A consumer toy brand wants a flying drone launch game for the family table and will have it made under contract. Two to four players, aged six and up, shoot small pellets by finger at a miniature drone in the middle of the table. When a pellet lands in the drone, a short countdown runs and the drone takes off with it, flies for a few seconds and comes down.

Nobody steers the drone, so it has to keep itself upright. It must be open to pellets from every player's place. Its rotors must never start in a hand, only when it stands on its base, and its climb must end by itself below the ceiling. Families will pack the game away after play, so it must come apart and go together without tools. It is used indoors and charged from an ordinary phone lead.

| Need | Target or limit |
|---|---|
| Yearly volume | 100,000 games |
| Size set up, loose pellets aside | 440 x 440 mm, 180 mm high |
| Mass without box | 400 g at most |
| Longest piece when taken apart | 250 mm |
| Payload in flight | 3 pellets, 3 g together |
| Flights on one charge | 20 or more, 5 s each |
| Motor power in flight | 7.4 W at most, at 3.7 V nominal |
| Charging | USB micro-B plug, 5 V, 500 mA at most; full within 1 hour |
| Ceiling height | 2.4 m |
| Finger press on a launcher | 30 N without damage |
| Openings toward enclosed moving parts | under 5 mm |
| Standards | EN 71-1, EN IEC 62115 |

## Design

**What a shot and a flight ask for**

A pellet has to climb from the player's end into the drone. If it starts 11 mm over the table and crosses a rim at 33 mm, height alone asks for √(2 x 9.81 x 0.022) = 0.66 m/s. With a friction of 0.3 over 193 mm of track it is about 1.25 m/s, which a finger can give through a lever.

In the air, three pellets add 0.03 N to a flyer that I estimate at 41 g, so the rotors must lift more than 0.43 N on 7.4 W. On the ground I take two rough cases: 30 N on a launcher, and 10 N sideways on the upper rotor when a child grabs the flyer.

**A cage under the drive**

The pellets can land above or below the drive. A cage on top of the drive's 40 mm housing would raise the shot from 22 to 62 mm, and the rotors' mast would have to run through it. So the cage is at the bottom, with its floor at 33 mm, and the drive sits over it on four posts. The narrowest gap between posts is 23.5 mm, for a pellet 13.6 mm across. The dish is 7 mm deep, just over half a pellet's height. Its floor has a radius of 15 mm, and three pellets side by side need 14.65.

**Four tracks on the diagonals**

Tracks square to the sides of a 440 mm field could reach 220 mm from the centre. On the diagonals they can reach nearly 300. I end them at 265 mm, which gives a 395 mm square. The track rises at 3.7 degrees, and the hub's deck at 17.7 degrees lifts the pellet to the cage.

Each ramp slides into the hub with a tongue that lies between a sill and two ribs. Two sprung prongs click behind guides. Their barbs stand at 45 degrees, so a straight pull frees the ramp.

**A lever instead of a spring**

A spring plunger would need a spring in every launcher and cocking before every shot. A plain lever needs neither, and lets the player judge the shot by the press. Its paddle ends 17 mm from the pivot and its toe 33.5 mm, so the toe moves twice as fast as the finger. The leg lies ahead of the pivot, and its own weight brings it back.

After 35 degrees the lever meets a block on each cheek. At 30 N each block takes 30 x 16.9 / 13.65 / 2 = 19 N, which bends its root to about 7 MPa. ABS carries that easily.

**Lifting 0.43 N on 7.4 W**

Four rotors would need four motors and active attitude control. Two rotors turning against each other on one mast cancel their torque and need two motors.

A 7 mm coreless motor gives 0.6 mN m, while each rotor needs 4.9 mN m, so direct drive fails eightfold. A 9-tooth pinion on an 81-tooth gear gives 0.6 x 9 x 0.9 = 4.9 mN m at 3,140 rpm. The tooth force is 4.9 / 12.15 = 0.4 N, so module 0.3 in plastic is enough.

The two rotors take 2 x 4.9 mN m x 329 rad/s = 3.2 W. If 55% of it becomes lift over a 168 mm disc, they pull 0.55 N, or nearly 1.3 times the loaded weight. A 120 mm disc would give 0.44 N, which barely exceeds the loaded weight and leaves next to nothing to climb with. Shells of 0.8 to 0.9 mm polypropylene keep the weight down.

**Two shafts in one mast**

The lower rotor sits on a 2.5 x 0.4 mm stainless tube, and the upper on a 1.5 mm shaft inside it. The tube runs in two brass bushes, one at each end of a 33.4 mm tower. The shaft runs in the gear cap below and in the lower rotor's head above. Lift passes from the lower gear's hub to the upper gear's hub and on to a bush flange.

The frame is ABS. Nylon can swell 1% with moisture, or 0.33 mm over the tower, and the tube has only 0.3 mm of end play.

The grab of 10 N bends the inner shaft where it leaves the lower head: 10 x 19.5 / 0.331 = 590 MPa. Soft stainless would stay bent, so the shaft is 420 hardened to 48 HRC. The tube takes up to 10 x 39.8 / 1.21 = 330 MPa where it leaves the upper bush. Soft 304 yields near 210, so the tube must be ordered hard-drawn; the model names only the grade.

**Staying upright without a gyro sensor**

Each rotor carries a flybar with weights 47 mm from the mast. The bar keeps its plane when the flyer tips, and two links turn that into blade pitch: 6 degrees below and 12 above, at the bars' stops. The blades fold on pegs when they hit something, and fling straight at about 4 N each.

**Knowing when to fly, and when not**

A board under the cage floor holds four blue lamps, the controller and three phototransistors, which a pellet shades from an infrared lamp in the cage's ceiling. The floor is therefore translucent. A magnet under the hub's well works a Hall switch on this board, so the rotors start only when docked. An infrared sensor looking down ends the climb.

The motors' current stays on a second board in the drum, next to the 150 mAh cell. Only a six-way flat cable with 70 mA runs down the rear post, behind a cover. Each motor, the cell and the beam lamp have their own keyed plug.

**Moulds for 100,000 sets**

At this volume nearly every own piece is injection moulded. The hub and ramps are ABS, mostly with 1.8 mm walls, and have ribs drafted 0.6 degrees. The lever, the left cheek, the right cheek and the pellet half have one mould apiece, run in four colours. The main gears, heads and links are acetal, and the pinions, blade grips and flybars nylon. The tube is sawn, the shaft cut from wire, the flybar slugs headed, the bushes turned and the labels die-cut. Motors, cell, lamp, magnet and screws are bought, and one 1.2 x 4 mm screw serves the whole flyer.

**Closing it up**

The gearbox is built first: bushes, tube and shaft with their gears, cap, motors, cell and power board. It is screwed into the drum, the leads are plugged in, and the dome goes on over the tower. The rotors are then pressed on, the lower one down to a 0.2 mm shim. Cage floor, board and under cover follow from below. Cheeks close round each lever and snap into the ramp.

The price of this order is that the dome can't come off until both rotors are pulled. The cell is no part for the family to change.

**Against the brief**

- Players: met, with four launchers.
- Size: met without the guard, at 395 x 395 mm and 160 mm high, or 173 mm with the upper flybar fully tipped. That leaves 180 - 173 = 7 mm for the guard's top, to be checked.
- Mass: estimated at 300 g against 400, to be weighed.
- Longest piece: met, a ramp with its launcher at 219 mm. It comes off without tools.
- Payload: missed with the guard that the flyer needs, which takes up all the lift that warm motors have to spare. Lift is nearly 1.3 times the loaded weight by estimate, and nearer 1.2 with warm motors, both before the guard's weight and both to be tested.
- Flights: 20 x 5 s x 2 A = 56 mAh of 150. At the lower board's 70 mA, the other 94 mAh last through 80 minutes of waiting. Met on capacity for a game of that length.
- Motor power: met at 3.7 V, with 2 x 0.97 A x 3.7 V = 7.2 W. The controller caps the sum at 2 A, which is 7.4 W at 3.7 V; a fresh cell at 4.2 V could give 8.4 W at that cap. The buyer is to be asked whether the limit holds there too; if so, the cap must fall to 7.4 / 4.2 = 1.76 A at that voltage.
- Charging: 150 mAh at 214 mA takes 42 minutes plus the taper, about 50 in all, to be tested. The current is within 500 mA, and the socket is micro-B.
- Ceiling: to be tested. I expect the sensor to end the climb 0.7 to 1.1 m over the surface.
- Finger press: the stop blocks hold 30 N. Lever and cheeks are to be tested as a set.
- Openings: met without the guard, with 3.5 mm vents and 3.7 mm over the board at the ports. The guard's gaps must stay under 5 mm too.
- Start only when docked: provided for by magnet and Hall switch, to be tested.
- Countdown, flight time and landing: not shown. The controller's program, which the docked start and the end of the climb need too, is still to be written.
- Staying upright: not shown. What the flybars can correct with pellets lying off centre is to be worked out, then flown.
- Volume: the processes suit it. The moulds' cavities are to be worked out, as the pellets alone take 24 x 100,000 = 2.4 million halves a year.
- Standards: missed as long as the rotors have no guard. The rest is to be tested.

The rotors have no guard, and their tips run at 28 m/s, so the folding blades must prove themselves in the safety tests. The flybars don't fold, so before release the flyer must also get a light guard round and over both rotors. Warm motors leave only 0.2 x 0.43 = 0.09 N of lift for its weight and the climb together. Polypropylene bars 0.8 mm square, 4.8 mm apart, would fill a seventh of about 60,000 mm² of wall and top and weigh 6 g. Three hoops 1.2 mm square and four arms 2 mm square add 3 g. These 9 g take up the whole 0.09 N, so the guard calls for larger rotors. Still to be worked out are the rotors' size and the gears to suit it, how the guard's arms are held, and whether it must close from below as well. The model still has neither the guard nor larger rotors. A hard fall on the rotor head can still bend the thin mast, so the guard must be made to catch the fall first. An upper blade folded far back can brush the lower flybar when both flybars are on their stops, so the larger rotors must have a stop that ends the fold sooner.

design.py (build123d, millimetres) builds the pieces and their assembly, and ends with product, the parts list, where each made piece names the folder of its shop programs. Its other words: bodies: what moves as one, the first standing still; joins: how the copies of a body hold; joints: a tree, each at 0 in the pose drawn; stops: copies that meet at the end of a range; loops: pins that close a linkage; couples: gears, screws, belts and cables; cables: drawn only; order: each copy with the way it comes from, and how far; show: about six seconds of the product at work; beside: lies by the product; yearly: how many are made in a year; spec: the ratings, loads, sizes and flows of such a product; drives: what moves each axis; tools: tool points with their payload; balances: it walks, flies, swims or balances. Part 1 of 2:

FILE: design.py
"""Flying drone launch game: a hub, four ramps with finger levers, twelve pellets and a coaxial flyer."""
from functools import cache
from math import acos, atan, cos, degrees, pi, radians, sin, sqrt, tan

from build123d import *


DRAFT, RIB_DRAFT = 1, 0.6
SHUT_OFF = 3  # where the halves of a mould shut on each other
CORNER_R, RIB_ROOT_R = 0.9, 0.5  # inside the hub and the ramps
PLAY = 0.2  # between mouldings that slide or turn
PRESS, SEAT_PRESS = 0.04, 0.08  # on the diameter, in plastics: on shafts and bushes, and in the seats of motors, lamp and weights
GATE_ROOM = 0.5  # for the stub that a gate leaves
FILM = 0.2  # labels, with their adhesive
LINE_WIDE, LINE_DEEP = 0.5, 0.2  # panel lines

# Hub. Heights are from the table; a pod lies along x, a ramp on each diagonal.
HUB_WALL, POD_ROOF = 1.8, 2.4
HUB_FLAT, HUB_CORNER, HUB_EDGE = 76.5, 80, 20.3
DECK_Z, DECK_RUN = 29.6, 29.2
POD_PLAN = [(40, 21.5), (76, 29.5), (81.5, 29.5), (94, 17)]
POD_IN, POD_OUT, POD_SHOULDER, POD_BROW, POD_DRAFT = 48.5, 89, (84.5, 23.8), 82, 3
POD_CROWN, POD_SPHERE = 34, 415
POD_MARKS, POD_MARK, POD_MARK_ANGLE, POD_LINE_ANGLE = [(75.5, 19.5), (75.5, 22.7)], (5, 0.9), 35, 8.5
PANEL_IN, PANEL_OUT, PANEL_SINK, PANEL_THICK = 53.5, 78.3, 1, 1.3
PANEL_PLAN = [(48, 19), (62, 15.6), (75, 13.8), (75.3, 15.2), (80, 15.2)]
PANEL_PEGS, RING_PEG_R, PEG_D, PEG_LONG = (58, 73), 38, 2.4, 3
RING_IN, RING_OUT, RING_TOP, RING_THICK, RING_STEP = 29.5, 46, 33.3, 1.3, 43.5
RING_LINE_R, RING_LOOP_R, RING_LOOP, RING_LOOP_ANGLE = 34, 35.5, (5, 2.4), 20
RING_TICK_R, RING_TICK, RING_TICK_ANGLES = 33.3, 3.5, (39, 43, 47, 51)
WELL_R, WELL_Z, WELL_TOP = 24.7, 18.8, 33.1
WELL_CORNER_R = 0.6  # clear of the flyer's skirt
MAGNET_D, MAGNET_HIGH, MAGNET_Z = 6, 3, 14.7  # under the well, it tells the flyer that it is docked
HUB_SCREW, HUB_SCREW_Z, HUB_SCREW_D, HUB_SCREW_L, HUB_BOSS_D = (68, 21.5), 11, 2.6, 8, 5.4  # on each side of each ramp's slot
BOTTOM_THICK, SILL_HALF, SILL_TOP = 1.5, 11, 2.4
SLOT_HALF, SLOT_TOP, GUIDE_END, GUIDE_THICK = 15, 10, 64.5, 1  # ramp joint
HUB_BORDER = [(64.5, 25.3), (69.5, 23)]
HUB_LABEL = [(48.6, 0), (48.6, 14), (50.5, 16), (63.5, 24), (67, 22), (67, 11.5), (65, 9.5), (65, 0)]

# Ramp, along x from the hub's centre
RAMP_TIP, RAMP_ROOT_Z, RAMP_TIP_Z, RAMP_WALL = 265.3, 20.5, 8.4, 1.8
RAMP_ROWS = [  # x, half width at the foot, shoulder height, half width and height of the ledge, half width at the top
    (75, 24, 11, 20.5, 16, 16), (87, 24, 10.5, 20.5, 15.5, 16), (91.5, 21, 9.5, 16, 12.5, 14),
    (137, 21, 9, 16, 11.5, 14), (142, 23, 9, 19.8, 12.8, 16.5), (164, 23, 8.5, 19.8, 11.8, 16.5),
    (171, 18, 8.5, 17.3, 11.5, 16.5), (193, 18, 8, 17.3, 10.6, 16.5), (198, 20, 8, 17.7, 10.5, 15.5),
    (228, 19, 7.5, 16.7, 9.2, 14.5), (267, 13.8, 6.5, 13.5, 7.4, 13)]
RAILS, RAIL_IN, RAIL_OUT, RAIL_HIGH, RAIL_DRAFT = [(94, 127), (156, 187)], 10.4, 13.4, 2, 14
NEST_FROM, NEST_X, NEST_END, NEST_IN, NEST_OUT, NEST_HIGH = 207, 221, 241, 9.8, 13, 2.4
RAMP_RIBS, RAMP_RIB_Z, RAMP_CORNER_R = (115, 153, 183, 215), 2, 1.2
TONGUE_END, TONGUE_HALF, TONGUE_WALL, TONGUE_LEAD, GUSSET_END = 48, 9, 1.5, (2.5, 1.2), 100
PRONG_THICK, PRONG_END, PRONG_TOP, PRONG_BARB = 1.6, 58.5, 9, 0.7
TRACK_LABEL = [(77.6, 14), (89.5, 14), (94, 8), (133, 8), (138, 11), (153, 11), (156, 8.7), (NEST_X, 8.7)]

# Launcher, about the lever's pivot; +x points away from the hub
PIVOT_X, PIVOT_Z, PIVOT_D, LEVER_SWING = 251, 43, 3, 35
CHEEK_IN, CHEEK_THICK = 8.8, 1.4
CHEEK = [(7, -22), (4.6, -18.5), (4.3, -1), (5, 2.6), (3, 4.3), (-3, 3.2), (-5.3, 0), (-6, -9.3), (-12, -11), (-13.3, -13), (-13.3, -29), (-9.8, -29)]
CHEEK_FOOT = (-7.3, 7.2)
CHEEK_POST = [(-2.8, 2.4), (2.2, 3.4), (2.8, -30.5), (1.2, -33), (-3.2, -33), (-2, -28.5)]
CHEEK_SHIELD = [(-11.4, -12.6), (-4.6, -11.6), (-4.2, -32.8), (-6.8, -32.8), (-9.3, -28.2), (-11.8, -28), (-11.4, -24), (-10.2, -22), (-10.3, -17.5), (-11.4, -16.3)]
CHEEK_BAR = [(-11.8, -13.2), (-11, -11.3), (-0.8, -8.8), (-0.4, -11)]
CHEEK_RELIEF = (1.4, 2, 2.7)  # post, shield and bar over the plate
CHEEK_CORE = (-8.9, -5.6, -22.5, -15.2)
CHEEK_TICKS = (-14, -16, -18)
PLINTH_FRONT, PLINTH_TOP, PLINTH_WALL = -10, -23.5, 1.3
PLINTH_PEGS, PLINTH_PEG_Z, PLINTH_PEG_D = (-4.5, 2.5), -28.5, 1.6
HOOK_X, HOOK_THICK, HOOK_BARB, HOOK_CATCH_Z, HOOK_END_Z, HOOK_SLOT = (-7, 1), 1, 0.6, 2.2, 0.2, 2.1
TENON_X, TENON_LONG = (3, 6.5), 2.5
STOP_IN, STOP_OUT, STOP_THICK, STOP_ANGLE = 12.3, 16, 2.5, 244
LEVER_FACE = [(-16.8, -29), (-16, -16), (-4.2, 2.3), (-2.5, 3.6), (15.5, 7.3)]
LEVER_BACK = [(14.5, 5.6), (5.4, -0.2), (5.2, -11), (4.4, -14.5)]  # the flanges, from under the paddle to their teeth
LEVER_THICK, LEVER_HALF, PADDLE_HALF, PADDLE_FROM, FLANGE_THICK = 1.6, 8.5, 11, 6.3, 2.4
LEVER_RIB = 1.6

# Pellet
PELLET_D, PELLET_HIGH, PELLET_SIDES, PELLET_EDGE = 13.6, 13, 10, 0.5
PELLET_WALL, PELLET_PEG_X, PELLET_PEG_D = 1.2, 4.1, 1.4
LOADED_X = {"Blue": 223, "Yellow": 219, "Green": 219, "Orange": 219}

# Flyer body. Heights are from the table, with the flyer docked; a post lies along x.
SHELL = 0.8
SCREW_D, SCREW_L, PILOT_D, CLEAR_D, BOSS_D = 1.2, 4, 0.9, 1.4, 2.8  # one screw serves the whole flyer
FLOOR_R, FLOOR_Z, LUG_R, LUG_D, LUG_Z = 24.2, 33, 24.8, 4.2, 31.6
DISH_R, DISH_Z, DISH_LIP = 15, 26, [(18.2, FLOOR_Z), (17.5, FLOOR_Z - 0.5)]  # half a pellet deep and steep, so that one stays in
SKIRT_LEAN = 0.16
SKIRT_R = FLOOR_R - SKIRT_LEAN  # at its foot
POST_IN, POST_OUT, POST_HALF, POST_SINK, POST_DRAFT = 20.1, 23.5, 3.1, 0.5, 0.55
POST_SCREW_R = (POST_IN + POST_OUT) / 2
RIBBON_ANGLE, RIBBON_WAYS, RIBBON_PITCH, RIBBON_THICK = 90, 6, 0.5, 0.15  # a flat cable, 3.5 wide, runs down the rear post
CHANNEL_HALF, CHANNEL_DEEP, CHANNEL_TENON = 1.9, 0.45, 1.2  # its cover
DRUM_R, DRUM_Z, SEAM_R, SEAM_Z, RELIEF = 23.7, 66.5, 24, 84.5, 0.25
DRUM_WALL = 0.9
DRUM_PANEL = [(6.6, DRUM_Z + 0.8), (6.6, 77), (11, 82), (11, SEAM_Z)]
DRUM_MARKS, DRUM_MARK_Z, DRUM_MARK_LEAN, DRUM_PIP_Z = (16, 17.7), 74.5, 22, 82
DOME = [(SEAM_R, SEAM_Z), (23.6, 85.6), (21, 89.3), (18.8, 89.9), (17.8, 93.6), (16.2, 94.6)]
DOME_CAP, DOME_NECK_R, DOME_TOP = [(12, 100.6), (4, 105)], 3.8, 106.5
DOME_PANEL, DOME_PANEL_R = [(6, 86), (7.8, 90.5)], 20.4
DOME_SCREW_R, DOME_SCREW_ANGLE = 19.5, 20
OUTLET_R, OUTLET_ANGLE, OUTLET_D, BEZEL_D, BEZEL_Z = 10.6, 196, 2.8, 5.6, 101.6  # an air hole over each motor
LAMP_D, LAMP_FLANGE_D, LAMP_FLANGE, LAMP_LONG, LAMP_LEADS = 3, 3.8, 1, 5.2, 4  # T-1 package
BEAM_R, BEAM_ANGLE, BEAM_Z = 19, 160, 70
VENT_WIDE, DIAGONALS = 3.5, (45, 135, 225, 315)  # too narrow for a child's finger
DRUM_VENTS = [(7.5, 35, DIAGONALS), (13.5, 22, (0, 180, *DIAGONALS)), (19, 16, DIAGONALS)]  # radius, sweep and angles
DOME_VENTS, COVER_VENTS = [(13, 20, (68, 112))], [(19, 90, (155, 335))]

# Board, under the cage floor: controller, sensors and lamps
BOARD_HALF, BOARD_EAR, BOARD_Z, BOARD_THICK = 11.5, (22.6, 4.4), 23, 0.8
BOARD_SCREW_R, BOARD_SCREW_ANGLE, BOARD_PROP_R = 20.7, 45, 14.6
LAMP_R = 12.5
SENSOR_R, SENSOR_SHIFT = 6.5, 4
BOARD_RIBBON_Y, HEIGHT_EYE, HEIGHT_LAMP = 7.2, (-5, -7.6), (3.8, -7.6)  # on its underside
LAMP_HOOD_D = 4.8  # inside the hood that keeps the height lamp's own light from the sensor

# Power board, in the drum: charger, switch and motor drivers
POWER_Z, POWER_SCREW_X = 80, 5.8
POWER_PLAN = [(8.2, -2.7), (8.2, 2.2), (11, 5.2), (16.2, 5.2), (16.2, 15), (12, 18.8)]
PORT_ANGLES, PORT_HALF, TAB_R = (54, 126), 5, 23.3  # for a USB micro-B plug and the switch
POWER_RIBBON_Y, CELL_PLUG_Y, MOTOR_PLUG, LAMP_PLUG = 13.6, 7.9, (7.5, 6.3), (-13.2, 8.3)
CELL_PITCH, MOTOR_PITCH, LAMP_PITCH = 2, 1.25, 1  # JST PH, Molex PicoBlade, JST SH

# Drive. The motor on +x turns the upper gear and the lower rotor, that on -x the lower gear and the upper rotor.
MODULE, PINION_TEETH, GEAR_TEETH, SHIFT, BACKLASH, PRESSURE = 0.3, 9, 81, 0.4, 0.08, radians(20)
MESH = MODULE * (PINION_TEETH + GEAR_TEETH) / 2
MOTOR_D, MOTOR_LONG, MOTOR_SHAFT, MOTOR_NOSE, MOTOR_SEAT = 7, 16.5, 1, 6.5, 5  # 716 coreless motor
MOTOR_LAND = 1.5  # the straight part of its seat, under the draft
SHAFT_D, TUBE_D, TUBE_WALL, RUN = 1.5, 2.5, 0.4, 0.12
SHAFT_EDGE, SEAT_LONG = 0.2, 6  # the shaft is knurled under its head and its gear
NOTCH_WIDE, NOTCH_LONG, KEY_LONG = 1, 1.3, 0.7  # a notch in each end of the tube takes a key of its gear and of its head
TUBE_PRESS, TUBE_ROOM, HEAD_PLAY = 0.06, 0.3, 0.2  # the head is pressed down to a shim of its play over the top bush, so the tube's length may stray
CAP_Z, CAP_THICK, CAP_FOOT, CAP_TOP, CAP_BOSS_D, END_PLAY = DRUM_Z + SHELL, 1, 65.5, 68.6, 3.4, 0.1
GEAR_FACE, GEAR_WEB, GEAR_HUB_D, GEAR_HUB, LOWER_GEAR_Z, UPPER_GEAR_Z = 1.2, 0.8, 4.4, 2.6, 69.5, 72.3
PINION_LONG, PINION_Z = 2.8, (71.5, 69)
FRAME_Z, FRAME_THICK, COLUMN_Y, COLUMN_D, SPIGOT_D, TOWER_D, TOWER_TOP = 74.6, 0.9, 14.6, 3.4, 2.6, 5.2, 108
BUSH_D, BUSH_BORE, BUSH_LONG, BUSH_FLANGE_D, BUSH_FLANGE, BUSH_LEAD = 3.6, 2.55, 2, 4.8, 0.5, 0.15
CELL, CELL_Y, TAPE = (25, 6, 17), -5, (11, 1, 10)
CELL_WIRE, MOTOR_WIRE, SIGNAL_WIRE = 1, 0.8, 0.6  # AWG 26, 28 and 32
CELL_LEAD_BOW = 1.3  # the cell's leads pass round the tower

# Rotors. Each is built about its pitch axis, with its blades along x.
LOWER_Z, UPPER_Z, LINK_LONG = 117.5, 148.3, 9.5
LOWER_SPAN, UPPER_SPAN, BAR_ANGLE = -87, 3, -50
HEAD_R, HEAD_TOP, UPPER_STEM, UPPER_STEM_D, LOWER_STEM_D = 2.3, 11.3, 10.5, 3.3, 4.5
STUB_D, PITCH_STUB, BAR_STUB, BAR_THROAT = 1.3, 5, 3.5, 1.15
GRIP_END, GRIP_HALF, GRIP_WINDOW, GRIP_TOP, GRIP_BOTTOM, GRIP_GAP, GRIP_PEG_D = 16, 4.3, 3.25, 2.3, 1.7, 0.7, 2.8
FOLD_X, FOLD_ANGLE, ROOT_R, ROOT_THICK = 12.5, 90, 3.4, 1.2
BLADE_ROWS = [  # x from the peg; y and z of the leading edge, of the trailing edge; camber; thickness
    (4.5, ROOT_R, 0, -ROOT_R, 0, 0, ROOT_THICK), (8, 5.5, 1.2, -5.2, -1.4, 0.6, 1), (14, 5.8, 1.6, -12.2, -5, 1.1, 0.9),
    (68, 4.4, 4, -7.2, 0.8, 0.6, 0.8), (71.5, -2.5, 2.9, -6.9, 1.2, 0.1, 0.8)]
BALL_R, BALL_D, NECK_D, LINK_R, LINK_THICK = 8.3, 2.6, 1.3, 2.3, 1.6
LIP_Y = 0.8  # where the lips of a link's sockets change sides
BAR_HALF, BAR_D, BAR_FRAME, BAR_THICK = 47, (2.3, 1.4), [(9, 1.1), (2.8, 3.6)], 2.8
BAR_ROCK, BAR_LUG, BAR_LUG_HALF = {"lower": 10, "upper": 15}, 3.6, 1  # stop lugs under each bar
WEIGHT_D, WEIGHT_THICK = 8.6, 4.2
SLUG_D, SLUG_THICK, SLUG_EDGE = 3.5, 2, 0.3  # knurled

RAMP_SLOPE = degrees(atan((RAMP_ROOT_Z - RAMP_TIP_Z) / (RAMP_TIP - HUB_FLAT)))
DECK_SLOPE = degrees(atan((DECK_Z - HUB_EDGE) / DECK_RUN))
DECK_EDGE = HUB_FLAT - HUB_EDGE * tan(radians(DRAFT))
TONGUE_Z, TONGUE_TOP, TONGUE_RIB_Y = SILL_TOP + PLAY, SLOT_TOP - PLAY / 2, TONGUE_HALF - TONGUE_WALL / 2
MOTOR_Z, BOARD_TOP, POWER_TOP = FRAME_Z + FRAME_THICK, BOARD_Z + BOARD_THICK, POWER_Z + BOARD_THICK
CHANNEL_FACE, BAR_WINDOW_HALF = POST_IN - CHANNEL_DEEP - SHELL, HEAD_R - LINK_LONG * tan(radians(DRAFT)) + PLAY / 2
LOWER_HUB_Z = CAP_TOP + END_PLAY
UPPER_HUB_Z = FRAME_Z - BUSH_FLANGE - END_PLAY - GEAR_HUB
LOWER_STEM = LOWER_Z - TOWER_TOP - BUSH_FLANGE - HEAD_PLAY
TUBE_Z, TUBE_TOP, SHAFT_Z, SHAFT_TOP = UPPER_HUB_Z + 0.7, LOWER_Z + 8.5, CAP_FOOT + 0.1, UPPER_Z - 1.6
FLOOR_SCREW_Z, COVER_SCREW_Z = FLOOR_Z - POST_SINK - 1.3, BOARD_Z - SHELL
UP, DOWN = (Align.CENTER, Align.CENTER, Align.MIN), (Align.CENTER, Align.CENTER, Align.MAX)
CUT, KEEP = Mode.SUBTRACT, Mode.INTERSECT


def polar(r, angle):
    return r * cos(radians(angle)), r * sin(radians(angle))


def swung(x, y, angle):
    """A point turned about the origin."""
    c, s = polar(1, angle)
    return x * c - y * s, x * s + y * c


def level(z):
    return Plane.XY.offset(z)


def side(y):
    """The x-z plane at y; it extrudes toward -y."""
    return Plane.XZ.offset(-y)


def both_sides(half):
    """An outline from its half on the +y side."""
    return [*half, *[(x, -y) for x, y in reversed(half) if y]]


def both_hands(half):
    """An outline from its half on the +x side."""
    return [*half, *[(-x, y) for x, y in reversed(half) if x]]


def shifted(line, by):
    """The open line of points, moved to its left by a distance."""
    ways = [Vector(b[0] - a[0], b[1] - a[1]).normalized() for a, b in zip(line, line[1:])]
    lefts = [Vector(-w.Y, w.X) for w in (ways[0], *ways, ways[-1])]
    moves = [(a + b) * (by / (1 + a.dot(b))) for a, b in zip(lefts, lefts[1:])]
    return [(x + m.X, y + m.Y) for (x, y), m in zip(line, moves)]


def outline(points, plane=Plane.XY, grow=0):
    """A polygon on a plane, grown all round with sharp corners."""
    area = sum(a[0] * b[1] - a[1] * b[0] for a, b in zip(points, [*points[1:], points[0]]))
    points = points if area > 0 else points[::-1]
    with BuildSketch(plane) as sketch:
        Polygon(*shifted([points[-1], *points, points[0]], -grow)[1:-1], align=None)
    return sketch.sketch


def drafted(points, plane, high, draft, grow=0, mode=Mode.ADD):
    """Extrudes a polygon with its walls leaning in by the draft."""
    lean = abs(high) * tan(radians(draft))
    return loft([outline(points, plane, grow), outline(points, plane.offset(high), grow - lean)], ruled=True, mode=mode)


def oblong(x0, x1, y0, y1, plane=Plane.XY):
    return outline([(x0, y0), (x1, y0), (x1, y1), (x0, y1)], plane)


def scribed(line, wide, plane):
    """A panel line of some width along a row of points."""
    return outline(shifted(line, wide / 2) + shifted(line, -wide / 2)[::-1], plane)


def turned(points, mode=Mode.ADD):
    """Revolves an (r, z) outline about z."""
    return revolve(outline(points, Plane.XZ), Axis.Z, mode=mode)


def post(d, z0, z1, draft=0, mode=Mode.ADD):
    """A round boss, peg or hole at the current locations: d at z0, wider by the draft at z1."""
    far = d / 2 + abs(z1 - z0) * tan(radians(draft))
    with Locations((0, 0, min(z0, z1))):
        if draft:
            Cone(*((d / 2, far) if z1 > z0 else (far, d / 2)), abs(z1 - z0), align=UP, mode=mode)
        else:
            Cylinder(d / 2, abs(z1 - z0), align=UP, mode=mode)


def lead_in(d, z, into, size=0.3):
    """Chamfers the mouth, at z, of a hole of diameter d that runs up (1) or down (-1)."""
    post(d, z + into * size, z, 45, CUT)


def pattern(shape, count=4, start=0, mode=Mode.ADD):
    """Repeats a feature round z."""
    with PolarLocations(0, count, start):
        add(shape, mode=mode)


# ---------------------------------------------------------------- hub

def pod_z(r, below=0):
    return POD_CROWN - POD_SPHERE + sqrt((POD_SPHERE - below) ** 2 - r * r)


def ring_z(r):
    return DECK_Z + (RING_TOP - DECK_Z) * (RING_OUT - r) / (RING_OUT - RING_IN)


def crown(r0, r1, below, rest):
    """The section of a ring whose top lies some way below the pods' sphere; rest closes it."""
    with BuildSketch(Plane.XZ) as section:
        with BuildLine():
            ThreePointArc(*[(r, pod_z(r, below)) for r in (r0, (r0 + r1) / 2, r1)])
            Polyline((r1, pod_z(r1, below)), *rest, (r0, pod_z(r0, below)))
        make_face()
    return section.sketch


@cache
def hub_body(wall=0.0, corner_r=0):
    """The hub's outer body, or with a wall the room inside it, rounded under the deck and the pods."""
    def octagon(inset, z):
        flat, corner = HUB_FLAT - inset, HUB_CORNER - inset
        half = flat * sqrt(2) - corner
        return outline([swung(corner, s * half, a) for a in range(0, 360, 90) for s in (-1, 1)], level(z))

    lean = HUB_FLAT - DECK_EDGE
    with BuildPart() as pod:
        shoulder, inner = (POD_SHOULDER[0] - wall, POD_SHOULDER[1] - wall * 0.7), POD_IN + wall
        section = crown(inner, POD_BROW - wall / 2, wall * POD_ROOF / HUB_WALL, [shoulder, (POD_OUT - wall, 0), (inner - 3, 0)]).face()
        revolve(section.fillet_2d(corner_r, section.vertices().sort_by_distance((shoulder[0], 0, shoulder[1]))[:1]) if corner_r else section, Axis.Z)
        extrude(outline(both_sides(POD_PLAN), grow=-wall), POD_CROWN, taper=POD_DRAFT, mode=KEEP)
        if corner_r:
            fillet(pod.faces().filter_by(GeomType.SPHERE)[0].edges().sort_by(Axis.X)[1:3], corner_r)
    with BuildPart() as body:
        loft([octagon(wall, 0), octagon(wall + lean, HUB_EDGE - wall * 0.75), octagon(wall * 0.2 + lean + DECK_RUN, DECK_Z - wall)], ruled=True)
        if corner_r:
            fillet(body.edges().filter_by(Plane.XY).group_by(Axis.Z)[1], corner_r)
        pattern(pod.part)
    return body.part


@cache
def panel_plan(grow=0.0):
    with BuildSketch() as plan:
        add(outline(both_sides(PANEL_PLAN), grow=grow))
        Circle(PANEL_OUT + grow, mode=KEEP)
        Circle(PANEL_IN - grow, mode=CUT)
    return plan.sketch


def panel_slab(grow, top):
    with BuildPart() as slab:
        extrude(panel_plan(grow), POD_CROWN + 2)
        revolve(crown(POD_IN, POD_BROW, top, [(POD_BROW, 0), (POD_IN, 0)]), Axis.Z, mode=KEEP)
        revolve(crown(POD_IN, POD_BROW, PANEL_SINK, [(POD_BROW, 0), (POD_IN, 0)]), Axis.Z, mode=CUT)
    return slab.part


@cache
def ramp_slot():
    """The notch for a ramp's tongue. Its edges lean, and run out into the guides behind the wall."""
    inside = HUB_FLAT - HUB_WALL
    with BuildPart() as slot:
        drafted(both_sides([(inside - 3, SLOT_HALF - 0.8), (inside - 0.5, SLOT_HALF), (HUB_FLAT + 0.2, SLOT_HALF)]), level(SLOT_TOP), -SLOT_TOP, -SHUT_OFF)
    return slot.part


def hub_screws():
    x, y = HUB_SCREW
    return [swung(x, s * y, angle) for angle in range(45, 360, 90) for s in (1, -1)]


@cache
def make_hub_shell():
    seat_in, seat_out = RING_IN - 0.1, RING_OUT + 0.1
    seat = lambda r, under=0: (r, ring_z(r) - RING_THICK - under)
    with BuildPart() as guides:  # beside the ramp's prongs and over its tongue
        for x, y, z in ((GUIDE_END, SLOT_HALF + 0.1 + GUIDE_THICK / 2, BOTTOM_THICK), (TONGUE_END + TONGUE_LEAD[0], TONGUE_RIB_Y, SLOT_TOP)):
            for s in (1, -1):
                extrude(oblong(x, HUB_FLAT, s * y - GUIDE_THICK / 2, s * y + GUIDE_THICK / 2, level(z)), DECK_Z - z, taper=-RIB_DRAFT)
        add(Rot(0, 0, 45) * hub_body(HUB_WALL / 2), mode=KEEP)
    with BuildPart() as bosses:
        with Locations(hub_screws()):
            post(HUB_BOSS_D, HUB_SCREW_Z, DECK_Z, DRAFT)
            post(0.8 * HUB_SCREW_D, HUB_SCREW_Z + 10, HUB_SCREW_Z, 0.5, CUT)
            lead_in(0.8 * HUB_SCREW_D + 0.2, HUB_SCREW_Z, 1)
        add(hub_body(HUB_WALL / 2), mode=KEEP)
    with BuildPart() as border:  # round each label
        extrude(scribed(both_sides(HUB_BORDER), LINE_WIDE, level(HUB_EDGE)), DECK_Z - HUB_EDGE)
        split(bisect_by=Plane(Pos(DECK_EDGE, 0, HUB_EDGE - LINE_DEEP) * Rot(0, DECK_SLOPE, 0)))
    with BuildPart() as marks:
        with BuildSketch(level(POD_SHOULDER[1] - 2)):
            for s in (1, -1):
                with Locations([(x, s * y) for x, y in POD_MARKS]):
                    SlotOverall(*POD_MARK, rotation=s * POD_MARK_ANGLE)
        extrude(amount=8)
        revolve(crown(POD_IN, POD_BROW, 0.4, [(POD_BROW, 0), (POD_IN, 0)]), Axis.Z, mode=CUT)
        r, z = POD_SHOULDER
        line = extrude(outline([(r - 0.5, z + 1), (POD_OUT, z + 1), (POD_OUT, z / 2), ((r + POD_OUT) / 2 - 0.3, z / 2)], side(0.4)), 0.8, mode=Mode.PRIVATE)
        add([Rot(0, 0, s * POD_LINE_ANGLE) * line for s in (1, -1)])
    floor, under_rim, under_floor = (WELL_R, WELL_Z), seat(WELL_R + HUB_WALL + 0.2, 1.5), (WELL_R + HUB_WALL, WELL_Z - HUB_WALL)
    with BuildSketch(Plane.XZ) as well:  # with the ring's seat
        Polygon((0, WELL_Z - HUB_WALL), under_floor, under_rim, (seat_out + 1.4, seat(seat_out, 1.5)[1]), (seat_out + 1.6, DECK_Z - 1), (seat_out, DECK_Z - 0.3), seat(seat_out),
                seat(seat_in), (seat_in, WELL_TOP), (WELL_R + 0.7, WELL_TOP), (WELL_R + 0.2, WELL_TOP - 0.5), floor, (0, WELL_Z), align=None)
        for corner, r in ((floor, WELL_CORNER_R), (under_floor, WELL_CORNER_R + HUB_WALL), (under_rim, CORNER_R)):
            fillet(well.vertices().sort_by_distance(corner)[0], r)
    with BuildPart() as shell:
        add(hub_body())
        add(hub_body(HUB_WALL, CORNER_R), mode=CUT)
        post(2 * seat_out, 0, POD_CROWN, mode=CUT)
        revolve(well.sketch, Axis.Z)
        with BuildSketch(level(LUG_Z - 0.3)):  # notches that clock the flyer, its posts between the ramps
            with PolarLocations(LUG_R - 1, 4):
                SlotCenterToCenter(2, LUG_D + 0.8)
        extrude(amount=2, mode=CUT)
        pattern(panel_slab(0.1, -2), mode=CUT)
        pattern(marks.part, mode=CUT)
        pattern(border.part, start=45, mode=CUT)
        add(bosses.part)
        pattern(guides.part, start=45)
        fillet(shell.edges(Select.NEW), RIB_ROOT_R)
        post(MAGNET_D + 2.6, MAGNET_Z - 0.7, WELL_Z - HUB_WALL, DRAFT)  # the magnet's pocket
        post(MAGNET_D + PLAY, MAGNET_Z + MAGNET_HIGH + 0.1, MAGNET_Z - 0.7, DRAFT, CUT)
        pattern(ramp_slot(), start=45, mode=CUT)
        for r, start in ((RING_PEG_R, 45), *((r, 0) for r in PANEL_PEGS)):
            with PolarLocations(r, 4, start):
                post(PEG_D + PLAY, WELL_Z - HUB_WALL, POD_CROWN, mode=CUT)
    return shell.part


@cache
def make_hub_bottom():
    head_d = 6
    with BuildPart() as sill:  # carries a ramp's tongue, and leads it in
        drafted(both_sides([(TONGUE_END, SILL_HALF), (HUB_FLAT - HUB_WALL - 2 * PLAY, SILL_HALF)]), level(BOTTOM_THICK), SILL_TOP - BOTTOM_THICK, 45)
    with BuildPart() as bottom:
        add(hub_body(HUB_WALL + PLAY))
        split(bisect_by=level(BOTTOM_THICK), keep=Keep.BOTTOM)
        pattern(sill.part, start=45)
        post(MAGNET_D - 0.6, MAGNET_Z, BOTTOM_THICK, RIB_DRAFT)  # carries the magnet
        post(MAGNET_D - 3, BOTTOM_THICK, MAGNET_Z, RIB_DRAFT, CUT)
        with Locations(hub_screws()):
            post(head_d + 2 * BOTTOM_THICK, HUB_SCREW_Z + 1.2, BOTTOM_THICK, DRAFT)
            post(head_d, HUB_SCREW_Z - BOTTOM_THICK, 0, DRAFT, CUT)
            post(HUB_BOSS_D + PLAY, HUB_SCREW_Z, HUB_SCREW_Z + 1.2, 15, CUT)
            post(HUB_SCREW_D + 0.3, 0, HUB_SCREW_Z, mode=CUT)
    return bottom.part


@cache
def make_ring():
    top = [(RING_IN, RING_TOP), (RING_STEP, ring_z(RING_STEP) + 0.3), (RING_STEP + 0.4, ring_z(RING_STEP + 0.4)), (RING_OUT, DECK_Z)]
    seat = ring_z(RING_PEG_R) - RING_THICK
    with BuildPart() as lines:  # an arc between two loops before each pod, and four ticks before each ramp
        with BuildSketch(level(DECK_Z)):
            SlotArc(Edge.make_three_point_arc(*[polar(RING_LINE_R, s * RING_LOOP_ANGLE) for s in (-1, 0, 1)]), LINE_WIDE)
            with Locations([Rot(0, 0, s * RING_LOOP_ANGLE) * Pos(RING_LOOP_R, 0) for s in (1, -1)]):
                SlotOverall(*RING_LOOP)
                SlotOverall(*[size - 2 * LINE_WIDE for size in RING_LOOP], mode=CUT)
            with Locations([Rot(0, 0, angle) * Pos(RING_TICK_R, 0) for angle in RING_TICK_ANGLES]):
                SlotOverall(RING_TICK, LINE_WIDE)
        extrude(amount=RING_TOP - DECK_Z)
        turned([*[(r, z - LINE_DEEP) for r, z in top[:2]], (RING_STEP, 0), (RING_IN, 0)], CUT)
    with BuildPart() as ring:
        turned([*top, (RING_OUT, DECK_Z - RING_THICK), (RING_IN, RING_TOP - RING_THICK)])
        pattern(lines.part, mode=CUT)
        with PolarLocations(RING_PEG_R, 4, 45):
            post(PEG_D, seat + 0.5, seat - PEG_LONG + 0.8)
            post(PEG_D, seat - PEG_LONG + 0.8, seat - PEG_LONG + 0.4, -45)
    return ring.part


@cache
def make_panel():
    with BuildPart() as panel:
        add(panel_slab(0, PANEL_SINK - PANEL_THICK))
        for r in PANEL_PEGS:
            seat = pod_z(r, PANEL_SINK)
            with Locations((r, 0)):
                post(PEG_D, seat + 0.5, seat - PEG_LONG + 0.8)
                post(PEG_D, seat - PEG_LONG + 0.8, seat - PEG_LONG + 0.4, -45)
    return panel.part


def hub_label_outline():
    return both_sides([((x - DECK_EDGE) / cos(radians(DECK_SLOPE)), y) for x, y in HUB_LABEL if y])


@cache
def make_hub_label():
    with BuildPart() as label:
        extrude(outline(hub_label_outline()), FILM)
    return label.part


# ---------------------------------------------------------------- ramp

def track_z(x):
    return RAMP_ROOT_Z - (x - HUB_FLAT) * tan(radians(RAMP_SLOPE))


def on_track(x):
    return Pos(x, 0, track_z(x)) * Rot(0, RAMP_SLOPE, 0)


@cache
def ramp_body(wall=0.0, corner_r=0):
    """The ramp's outer body, or with a wall the room inside it, rounded under the shoulders and the track."""
    sections = []
    for x, foot, shoulder, ledge, ledge_z, top in RAMP_ROWS:
        half = [(foot - wall, 0), (foot - 0.3 - wall, shoulder - wall * 0.6), (ledge - wall, ledge_z - wall * 0.8), (top - wall, track_z(x) - wall)]
        if corner_r and ledge_z - shoulder < wall:  # the room runs straight past a ledge that is lower than the wall is thick
            half[2] = tuple(a + 0.3 * (b - a) for a, b in zip(half[1], half[3]))
        section = Face(Wire.make_polygon([(x, y, z) for y, z in both_hands(half)]))
        _, shoulders, _, roof = section.vertices().group_by(Axis.Z)
        sections.append(section.fillet_2d(corner_r, shoulders + roof) if corner_r else section)
    with BuildPart() as body:
        loft(sections, ruled=True)
        ends = [(HUB_FLAT + wall, 0), (RAMP_TIP - wall, 0), (RAMP_TIP - wall - 2.5, 25), (HUB_FLAT + wall + 0.45, 25)]
        extrude(outline(ends, Plane.XZ), 30, both=True, mode=KEEP)
    return body.part


@cache
def make_ramp():
    track = Plane(Pos(0, 0, track_z(0) - 0.2) * Rot(0, RAMP_SLOPE, 0))
    along = lambda x: x / cos(radians(RAMP_SLOPE))
    (lead_x, lead), root = TONGUE_LEAD, HUB_FLAT + 1
    with BuildPart() as tongue:  # its nose is chamfered all round
        nose = [(TONGUE_END, TONGUE_HALF - lead), (TONGUE_END + lead_x, TONGUE_HALF), (root, TONGUE_HALF)]
        drafted(both_sides(nose), level(TONGUE_Z), TONGUE_TOP - TONGUE_Z, DRAFT)
        for z, s in ((TONGUE_Z, 1), (TONGUE_TOP, -1)):
            extrude(outline([(TONGUE_END, z), (TONGUE_END + lead_x, z), (TONGUE_END, z + s * lead)], Plane.XZ), TONGUE_HALF, both=True, mode=CUT)
        room = both_sides([(TONGUE_END + TONGUE_WALL + 0.3, TONGUE_HALF - TONGUE_WALL), (HUB_FLAT, TONGUE_HALF - TONGUE_WALL)])
        hollow = drafted(room, level(TONGUE_Z), TONGUE_TOP - TONGUE_Z - TONGUE_WALL, DRAFT, mode=Mode.PRIVATE)
        add(hollow.fillet(TONGUE_WALL / 2, hollow.edges().filter_by_position(Axis.Z, TONGUE_Z + 1, TONGUE_TOP)), mode=CUT)
    with BuildPart() as ribs:
        for y in (TONGUE_RIB_Y, -TONGUE_RIB_Y):  # gussets behind the tongue
            extrude(oblong(HUB_FLAT, GUSSET_END, y - 0.55, y + 0.55, level(TONGUE_Z)), RAMP_ROOT_Z, taper=-RIB_DRAFT)
        extrude(outline([(root + 2, TONGUE_Z), (GUSSET_END + 1, TONGUE_Z), (GUSSET_END + 1, track_z(GUSSET_END))], Plane.XZ), TONGUE_HALF + 1, both=True, mode=CUT)
        for x in RAMP_RIBS:
            extrude(oblong(x - 0.5, x + 0.5, -30, 30, level(RAMP_RIB_Z)), RAMP_ROOT_Z, taper=-RIB_DRAFT)
    with BuildPart() as catches:  # the launcher's hooks catch under these
        for s in (1, -1):
            y = s * (CHEEK_IN - PLAY / 2 - 0.7)
            extrude(oblong(PIVOT_X + HOOK_X[0] - 1, PIVOT_X + HOOK_X[1] + 1, y - 0.7, y + 0.7, level(HOOK_CATCH_Z + PLAY)), 7, taper=-RIB_DRAFT)
        add(ramp_body(RAMP_WALL / 2), mode=KEEP)
    with BuildPart() as inside:
        add(ramp_body(RAMP_WALL, RAMP_CORNER_R))
        ends = inside.faces().sort_by(Axis.X)
        fillet([edge for end in (ends[0], ends[-1]) for edge in end.edges().sort_by(Axis.Z)[1:]], CORNER_R)
        add(ribs.part, mode=CUT)
        fillet(inside.edges(Select.NEW).filter_by(lambda edge: edge.bounding_box().max.Z > RAMP_RIB_Z + 1), RIB_ROOT_R)
    with BuildPart() as ramp:
        add(ramp_body())
        x, _, _, ledge, ledge_z, _ = RAMP_ROWS[2]  # the step in each flank of the waist is rounded at its root
        fillet([ramp.edges().sort_by_distance((x + 10, s * ledge, ledge_z))[0] for s in (1, -1)], CORNER_R)
        add(inside.part, mode=CUT)
        add(catches.part)
        for s in (1, -1):
            for x0, x1 in RAILS:
                extrude(oblong(along(x0), along(x1), s * RAIL_IN, s * RAIL_OUT, track), RAIL_HIGH + 0.2, taper=RAIL_DRAFT)
        with BuildSketch(track):  # the nest that lines the pellet up with the lever
            add(oblong(along(NEST_FROM), along(NEST_END), -NEST_OUT, NEST_OUT))
            with Locations((along(NEST_X) - 20, 0)):
                SlotCenterToCenter(40, 2 * NEST_IN, mode=CUT)
        extrude(amount=NEST_HIGH + 0.2, taper=RAIL_DRAFT)
        with BuildSketch(track.offset(-RAMP_WALL)):  # cored out from below
            add(oblong(along(NEST_X + NEST_IN / 2), along(NEST_END) - RAMP_WALL, RAMP_WALL - NEST_OUT, NEST_OUT - RAMP_WALL))
            with Locations((along(NEST_X), 0)):
                Circle(NEST_IN + RAMP_WALL, mode=CUT)
        extrude(amount=NEST_HIGH + 0.2, taper=RAIL_DRAFT, mode=CUT)
        add(tongue.part)
        out, catch, barb = SLOT_HALF - PLAY / 2, GUIDE_END, PRONG_BARB + PLAY  # snap prongs: the barb's back stands at 45 degrees, so the ramp pulls off
        prong = [(root, out), (catch, out), (catch - barb, out + barb), (catch - barb - 0.5, out + barb), (PRONG_END, out - lead),
                 (PRONG_END, out - lead - 1.1), (catch - barb, out - PRONG_THICK), (root, out - PRONG_THICK)]
        for s in (1, -1):
            drafted([(x, s * y) for x, y in prong], level(TONGUE_Z), PRONG_TOP - TONGUE_Z, RIB_DRAFT)
            extrude(oblong(PIVOT_X + HOOK_X[0] - 0.1, PIVOT_X + HOOK_X[1] + 0.1, s * (CHEEK_IN - PLAY / 2), s * (CHEEK_IN - PLAY / 2 + HOOK_SLOT), level(RAMP_RIB_Z)), 8.5, mode=CUT)
            extrude(oblong(PIVOT_X + TENON_X[0] - PLAY / 2, PIVOT_X + TENON_X[1] + PLAY / 2, s * (CHEEK_IN - PLAY / 2), s * (CHEEK_IN + HOOK_THICK + PLAY / 2), level(RAMP_RIB_Z)), 10, mode=CUT)
    return ramp.part


def track_label_outline():
    return both_sides([((x - HUB_FLAT) / cos(radians(RAMP_SLOPE)), y) for x, y in TRACK_LABEL])


@cache
def make_track_label():
    x, r = max(track_label_outline())
    with BuildPart() as label:
        with BuildSketch():
            Polygon(*track_label_outline(), align=None)
            with Locations((x, 0)):
                Circle(r)
        extrude(amount=FILM)
    return label.part


# ---------------------------------------------------------------- launcher and pellet

def cheek_foot(x):
    return x, track_z(PIVOT_X + x) - PIVOT_Z


def cheek(pegs):
    """The cheek on the -y side, with pegs or with holes for them."""
    inner, outer = side(-CHEEK_IN), side(-CHEEK_IN - CHEEK_THICK)
    front, rear = map(cheek_foot, CHEEK_FOOT)
    plinth = [front, (PLINTH_FRONT + 0.2, -29), (PLINTH_FRONT + 0.2, PLINTH_TOP), (CHEEK[0][0], PLINTH_TOP), rear]
    with BuildPart() as part:
        extrude(outline([*CHEEK, front, rear], inner), CHEEK_THICK)
        for shape, high in zip((CHEEK_POST, CHEEK_SHIELD, CHEEK_BAR), CHEEK_RELIEF):
            drafted(shape, outer, high, 8)
        for z in CHEEK_TICKS:
            extrude(scribed([(-4.5, z - 0.8), (-1, z)], 1, outer), CHEEK_RELIEF[0] + 0.3)
        extrude(oblong(*CHEEK_CORE, inner), CHEEK_RELIEF[1], taper=3, mode=CUT)
        drafted(plinth, inner, -CHEEK_IN, RIB_DRAFT)
        drafted(plinth, side(0), CHEEK_IN, RIB_DRAFT, -PLINTH_WALL, CUT)
        # Hook, tenon, pegs, bearing and stop
        catch, end = HOOK_CATCH_Z - PIVOT_Z, HOOK_END_Z - PIVOT_Z
        hook = [(0, rear[1] + 1), (0, catch), (HOOK_BARB, catch), (HOOK_BARB, catch - 0.4), (0, end), (0.4 - HOOK_THICK, end), (-HOOK_THICK, end + 1.2), (-HOOK_THICK, rear[1] + 1)]
        extrude(outline([(y - CHEEK_IN, z) for y, z in hook], Plane.YZ.offset(HOOK_X[0])), HOOK_X[1] - HOOK_X[0])
        (x0, z0), (x1, z1) = map(cheek_foot, TENON_X)
        tip = z1 - TENON_LONG
        extrude(outline([(x0, z0 + 1), (x0, tip + 0.4), (x0 + 0.4, tip), (x1 - 0.4, tip), (x1, tip + 0.4), (x1, z1 + 1)], inner), HOOK_THICK)
        with Locations(Plane.XZ):
            with Locations([(x, PLINTH_PEG_Z) for x in PLINTH_PEGS]):
                post(PLINTH_PEG_D + 2, 0, CHEEK_IN + 0.5, DRAFT)
                if pegs:
                    post(PLINTH_PEG_D, 0, -2.4)
                    post(PLINTH_PEG_D, -2.4, -2.7, -45)
                else:
                    post(PLINTH_PEG_D + PLAY, 0, 3, mode=CUT)
            post(PIVOT_D + PLAY, CHEEK_IN, CHEEK_IN + 1.8, mode=CUT)
        block = [swung(r, back, STOP_ANGLE) for r, back in ((STOP_IN, 0), (STOP_OUT, 0), (STOP_OUT, -STOP_THICK), (STOP_IN, -STOP_THICK))]
        extrude(outline(block, inner), LEVER_HALF - FLANGE_THICK - CHEEK_IN)
    return part.part


@cache
def make_left_cheek():
    return cheek(pegs=True)


@cache
def make_right_cheek():
    with BuildPart() as part:
        add(mirror(cheek(pegs=False), Plane.XZ, mode=Mode.PRIVATE))
    return part.part


@cache
def make_lever():
    toe, knee, neck, kink, end = LEVER_FACE
    under = shifted(LEVER_FACE, -LEVER_THICK)
    under[0] = (under[0][0], toe[1])
    notch, tooth = STOP_IN - 2 * PLAY, STOP_ANGLE + LEVER_SWING  # the cheeks' stop blocks run in a notch of each flange, up to its tooth
    arc = [polar(notch, angle) for angle in (tooth, STOP_ANGLE, STOP_ANGLE - 16)]
    leg = [(PLINTH_FRONT + 0.4, -12.8), (PLINTH_FRONT + 0.2, PLINTH_TOP), (PLINTH_FRONT - 0.6, toe[1])]
    lean = (kink[1] - toe[1]) * tan(radians(RIB_DRAFT))
    plan = [(toe[0] - 1, LEVER_HALF), (PADDLE_FROM - 0.8, LEVER_HALF), (PADDLE_FROM + 1.2, PADDLE_HALF), (end[0] - 1, PADDLE_HALF), (end[0] + 0.5, PADDLE_HALF - 1.5)]
    face = lambda a, b: Plane((a[0], 0, a[1]), x_dir=(b[0] - a[0], 0, b[1] - a[1]), z_dir=(a[1] - b[1], 0, b[0] - a[0]))
    with BuildPart() as flanges:
        with BuildSketch(Plane.XZ):
            with BuildLine():
                Polyline(arc[-1], *leg, toe, knee, neck, kink, *LEVER_BACK, polar(STOP_OUT - 1, tooth), arc[0])
                ThreePointArc(*arc)
            make_face()
        extrude(amount=LEVER_HALF, both=True)
        wedge = [(LEVER_HALF, end[1]), (LEVER_HALF - lean, toe[1]), (LEVER_HALF - FLANGE_THICK + lean, toe[1]), (LEVER_HALF - FLANGE_THICK, end[1])]
        wedges = [extrude(outline([(s * y, z) for y, z in wedge], Plane.YZ), 20, both=True, mode=Mode.PRIVATE) for s in (1, -1)]
        add(wedges[0] + wedges[1], mode=KEEP)
    with BuildPart() as rib:  # stiffens the leg past the flanges' notches
        extrude(outline([leg[1], (knee[0], PLINTH_TOP), knee, neck, kink, *LEVER_BACK[:2]], Plane.XZ), LEVER_RIB, both=True)
        extrude(outline(both_hands([(LEVER_RIB / 2, end[1]), (LEVER_RIB / 2 - lean, toe[1])]), Plane.YZ), 20, both=True, mode=KEEP)
    with BuildPart() as lever:
        extrude(outline(LEVER_FACE + under[::-1], Plane.XZ), PADDLE_HALF + 1, both=True)
        extrude(outline(both_sides(plan), level(toe[1])), 40, mode=KEEP)
        add([flanges.part, rib.part])
        with Locations(Plane.XZ):
            for s in (1, -1):
                post(PIVOT_D, s * (LEVER_HALF - 1), s * (CHEEK_IN + 1.2))
                post(PIVOT_D, s * (CHEEK_IN + 1.2), s * (CHEEK_IN + 1.5), -45)
        for s in (1, -1):
            extrude(scribed([(x, s * y) for x, y in ((0.5, 3), (4, 3), (7, 6.5), (12, 6.5), (14, 5), (18, 5))], 0.6, face(kink, end)), -0.25, mode=CUT)
            extrude(scribed([(x, s * y) for x, y in ((0.5, 4.2), (10, 4.2), (12.5, 5.8), (21, 5.8))], 0.6, face(knee, neck)), -0.25, mode=CUT)
        with BuildSketch(face(knee, neck)):
            with Locations([(17.5, y) for y in (-3.2, 0, 3.2)]):
                SlotOverall(5.5, 1.3)
        extrude(amount=-0.25, mode=CUT)
    return lever.part


@cache
def make_pellet_half():
    """The half on the +y side; two of them, one turned about z, make a pellet."""
    def body(wall):
        r, z = PELLET_D / 2 - wall / cos(pi / PELLET_SIDES), PELLET_HIGH / 2 - wall
        rings = [(r - PELLET_EDGE, -z), (r, PELLET_EDGE - z), (r, z - PELLET_EDGE), (r - PELLET_EDGE, z)]
        with BuildPart() as prism:
            loft([outline([polar(a, 360 * k / PELLET_SIDES) for k in range(PELLET_SIDES)], level(h)) for a, h in rings], ruled=True)
            extrude(oblong(-PELLET_D, PELLET_D, -z, z, Plane.XZ), -PELLET_D, taper=RIB_DRAFT, mode=KEEP)
        return prism.part

    with BuildPart() as bosses:
        with Locations(Plane.XZ):
            with Locations((PELLET_PEG_X, 0), (-PELLET_PEG_X, 0)):
                post(PELLET_PEG_D + 2.2, 0, -PELLET_D / 2, DRAFT)
        add(body(PELLET_WALL / 2), mode=KEEP)
    with BuildPart() as half:
        add(body(0))
        add(body(PELLET_WALL), mode=CUT)
        add(bosses.part)
        with Locations(Plane.XZ):
            with Locations((PELLET_PEG_X, 0)):
                post(PELLET_PEG_D, 0, 1.4)
                post(PELLET_PEG_D, 1.4, 1.7, -45)
            with Locations((-PELLET_PEG_X, 0)):
                post(PELLET_PEG_D + PLAY, 0, -2, mode=CUT)
    return half.part


# ---------------------------------------------------------------- flyer body

def post_plan():
    return both_sides([(POST_IN, POST_HALF), (POST_OUT - 0.9, POST_HALF), (POST_OUT, POST_HALF - 1.4)])


def vents(rings, z):
    """Curved slots, for the motors' air and to save weight."""
    arcs = [Edge.make_three_point_arc(*[polar(r, angle + s * sweep / 2) for s in (-1, 0, 1)]) for r, sweep, angles in rings for angle in angles]
    with BuildSketch(level(z)) as slots:
        for arc in arcs:
            SlotArc(arc, VENT_WIDE)
    return slots.sketch


def board_screws():
    return [polar(BOARD_SCREW_R, BOARD_SCREW_ANGLE + a) for a in (0, 180)]


def ribbon_slot(z, back):
    """The slot at the rear post that takes the flat cable and a tenon of its cover."""
    return Rot(0, 0, RIBBON_ANGLE) * oblong(CHANNEL_FACE - PLAY / 2, back, -CHANNEL_HALF - PLAY / 2, CHANNEL_HALF + PLAY / 2, level(z))


@cache
def ports():
    """The notches in the drum's rim, for the charging socket and the switch."""
    with BuildPart() as notches:
        for angle in PORT_ANGLES:
            extrude(Rot(0, 0, angle) * oblong(SEAM_R - 3, SEAM_R + 1, -PORT_HALF, PORT_HALF, level(POWER_Z)), SEAM_Z - POWER_Z, taper=-DRAFT)
    return notches.part

@cache
def make_cage_floor():
    rim = [(FLOOR_R, LUG_Z), (FLOOR_R - 0.1, FLOOR_Z - 0.3), (FLOOR_R - 0.4, FLOOR_Z)]
    dish = [*DISH_LIP, (DISH_R, DISH_Z), (0, DISH_Z)]
    under = shifted([(SKIRT_R - SHELL - SKIRT_LEAN, FLOOR_Z), *dish], SHELL)[::-1]
    with BuildPart() as pad:  # under each post
        extrude(oblong(POST_IN - 0.4, FLOOR_R - 0.9, -POST_HALF - 0.4, POST_HALF + 0.4, level(FLOOR_SCREW_Z)), 1.1)
    with BuildPart() as socket:
        extrude(outline(post_plan(), level(FLOOR_Z - POST_SINK), -0.2), 1)
        with Locations((POST_SCREW_R, 0)):
            post(CLEAR_D, FLOOR_SCREW_Z, FLOOR_Z)
    with BuildPart() as floor:
        turned([*rim, *dish, *under, (SKIRT_R - SHELL, WELL_Z), (SKIRT_R, WELL_Z)])
        with BuildSketch(level(LUG_Z)):
            with PolarLocations(LUG_R - 0.5, 4):
                SlotCenterToCenter(1, LUG_D)
            Circle(FLOOR_R - 0.8, mode=CUT)
        extrude(amount=FLOOR_Z - LUG_Z)
        pattern(pad.part)
        pattern(socket.part, mode=CUT)
        extrude(ribbon_slot(FLOOR_SCREW_Z, POST_IN + 0.3), FLOOR_Z - FLOOR_SCREW_Z, mode=CUT)
        with Locations(board_screws()):
            post(BOSS_D, BOARD_TOP, FLOOR_Z - SHELL, RIB_DRAFT)
            post(PILOT_D, COVER_SCREW_Z + SCREW_L + 2, BOARD_TOP, RIB_DRAFT, CUT)
        with PolarLocations(BOARD_PROP_R, 2, BOARD_SCREW_ANGLE + 90):
            post(1.4, BOARD_TOP, DISH_Z - SHELL)
    return floor.part


@cache
def make_lead_cover():
    """A channel that shuts the flat cable in against a post; its tenons stand in the drum's floor and the cage floor."""
    top, lean = DRUM_Z - PLAY / 2, (DRUM_Z - FLOOR_Z) * tan(radians(POST_DRAFT))
    with BuildPart() as cover:
        extrude(outline([(CHANNEL_FACE, FLOOR_Z), (POST_IN + lean, FLOOR_Z), (POST_IN, top), (CHANNEL_FACE, top)], Plane.XZ), CHANNEL_HALF + SHELL, both=True)
        extrude(oblong(CHANNEL_FACE, POST_OUT, -CHANNEL_HALF, CHANNEL_HALF, level(FLOOR_Z)), top - FLOOR_Z, mode=CUT)
        tenon = [(CHANNEL_HALF, DRUM_Z + CHANNEL_TENON - 0.4), (CHANNEL_HALF - 0.4, DRUM_Z + CHANNEL_TENON)]
        extrude(outline(both_hands([(y, DRUM_Z + FLOOR_Z - z) for y, z in reversed(tenon)] + tenon), Plane.YZ.offset(CHANNEL_FACE)), SHELL)
    return cover.part


@cache
def make_under_cover():
    r, top = SKIRT_R - SHELL - PLAY / 2, WELL_Z + SHELL
    with BuildPart() as cover:
        post(2 * r, WELL_Z, top)
        split(bisect_by=Plane.YZ.offset(r - GATE_ROOM), keep=Keep.BOTTOM)  # a flat for the gate
        extrude(vents(COVER_VENTS, WELL_Z), SHELL, mode=CUT)
        with BuildSketch(level(WELL_Z)):  # windows for the height sensor and its lamp
            with Locations(HEIGHT_EYE):
                RectangleRounded(6.4, 6, 1)
            with Locations(HEIGHT_LAMP):
                Circle(VENT_WIDE / 2)
        extrude(amount=SHELL, mode=CUT)
        with Locations(HEIGHT_LAMP):  # the lamp's hood, which closes on the board
            post(LAMP_HOOD_D + 2 * SHELL, BOARD_Z, top, RIB_DRAFT)
            post(LAMP_HOOD_D, top, BOARD_Z, RIB_DRAFT, CUT)
        with PolarLocations(BOARD_PROP_R, 2, BOARD_SCREW_ANGLE + 90):
            post(1.4, BOARD_Z, top, DRAFT)
        with Locations(board_screws()):
            post(4.4, BOARD_Z, top, DRAFT)
            post(2.7, COVER_SCREW_Z, WELL_Z, DRAFT, CUT)
            post(CLEAR_D, WELL_Z, BOARD_Z, mode=CUT)
    return cover.part


@cache
def make_board():
    with BuildPart() as board:
        with BuildSketch() as plan:
            Rectangle(2 * BOARD_HALF, 2 * BOARD_HALF)
            Rectangle(2 * BOARD_EAR[0], BOARD_EAR[1], rotation=BOARD_SCREW_ANGLE)
            fillet(plan.vertices(), 1)
            with Locations(board_screws()):
                Circle(CLEAR_D / 2, mode=CUT)
        extrude(amount=BOARD_THICK)
    return board.part


@cache
def make_power_board():
    tab = 6
    with BuildPart() as board:
        with BuildSketch() as plan:
            Polygon(*both_hands(POWER_PLAN), align=None)
            with Locations([Rot(0, 0, angle) * Pos(TAB_R - tab / 2, 0) for angle in PORT_ANGLES]):
                Rectangle(tab, 2 * PORT_HALF - PLAY)
            fillet(plan.vertices(), 0.6)
            with Locations((0, -TOWER_D / 2)):  # round the tower
                SlotCenterToCenter(TOWER_D, TOWER_D + 1.6, rotation=90, mode=CUT)
            with PolarLocations(POWER_SCREW_X, 2):
                Circle(CLEAR_D / 2, mode=CUT)
        extrude(amount=BOARD_THICK)
    return board.part


@cache
def make_drum():
    floor, foot = DRUM_Z + SHELL, FLOOR_Z - POST_SINK
    with BuildPart() as leg:
        drafted(post_plan(), level(DRUM_Z), foot - DRUM_Z, POST_DRAFT)
        with Locations((POST_SCREW_R, 0)):
            post(PILOT_D, foot + SCREW_L, foot, RIB_DRAFT, CUT)
    with BuildPart() as relief:  # a panel over each post, and two strokes between them
        pattern(extrude(outline(both_hands(DRUM_PANEL), Plane.YZ.offset(POST_IN)), 6, mode=Mode.PRIVATE))
        with BuildSketch(Plane.YZ):
            for s in (1, -1):
                with Locations([(s * y, DRUM_MARK_Z) for y in DRUM_MARKS]):
                    SlotOverall(4, 0.9, rotation=90 - s * DRUM_MARK_LEAN)
        extrude(amount=SEAM_R, both=True)
        turned([(DRUM_R - 0.4, DRUM_Z), (DRUM_R + RELIEF, DRUM_Z), (SEAM_R + RELIEF, SEAM_Z), (SEAM_R - 0.4, SEAM_Z)], KEEP)
        with PolarLocations(SEAM_R + RELIEF - 0.3, 4):
            with Locations((0, 0, DRUM_PIP_Z)):
                Sphere(0.6)
    with BuildPart() as drum:
        turned([(0, DRUM_Z), (DRUM_R, DRUM_Z), (SEAM_R, SEAM_Z), (SEAM_R - DRUM_WALL, SEAM_Z), (DRUM_R - DRUM_WALL, floor + 0.4), (DRUM_R - DRUM_WALL - 0.4, floor), (0, floor)])
        add(relief.part)
        pattern(leg.part)
        # Ports, the flat cable's slot, holes, vents and the beam lamp's collar
        add(ports(), mode=CUT)
        extrude(ribbon_slot(DRUM_Z, POST_IN), SHELL, mode=CUT)
        with PolarLocations(DOME_SCREW_R, 2, DOME_SCREW_ANGLE):
            post(BOSS_D + 2.1, floor + 1, floor)
            post(BOSS_D + PLAY, floor, floor + 1, 10, CUT)
            post(CLEAR_D, DRUM_Z, floor, mode=CUT)
        with PolarLocations(COLUMN_Y, 2, 90):
            post(CLEAR_D, DRUM_Z, floor, mode=CUT)
        post(CAP_BOSS_D + PLAY, DRUM_Z, floor, mode=CUT)
        lead_in(CAP_BOSS_D + PLAY, floor, -1)
        extrude(vents(DRUM_VENTS, DRUM_Z), SHELL, mode=CUT)
        with Locations(polar(BEAM_R, BEAM_ANGLE)):
            post(LAMP_D + 1.9, BEAM_Z, floor, DRAFT)
            post(LAMP_D - SEAT_PRESS, DRUM_Z, BEAM_Z, mode=CUT)
            lead_in(LAMP_D - SEAT_PRESS, BEAM_Z, -1, 0.15)
    return drum.part


def dome_section(wall):
    """The dome's outer section, or with a wall that of its room."""
    steps = shifted(DOME, wall)
    steps[0] = (SEAM_R - wall, SEAM_Z)
    (r1, z1), (r2, z2) = DOME_CAP
    mid, top = (r1 - wall * 0.7, z1 - wall * 0.7), (r2 - wall * 0.3, z2 - wall)
    with BuildSketch(Plane.XZ) as section:
        with BuildLine():
            Polyline((0, top[1]), (0, SEAM_Z), *steps)
            ThreePointArc(steps[-1], mid, top)
            Line(top, (0, top[1]))
        make_face()
    return section.sketch


def shoulder_panels(depth, grow):
    """Over each post, what lies less than a depth under the dome's shoulder."""
    with BuildPart() as panels:
        pattern(extrude(outline(both_hands(DOME_PANEL), Plane.YZ.offset(DOME_PANEL_R - 4), grow), 8, mode=Mode.PRIVATE))
        revolve(dome_section(depth), Axis.Z, mode=CUT)
        post(2 * (DOME_PANEL_R - grow), SEAM_Z, DOME_TOP, mode=CUT)
    return panels.part
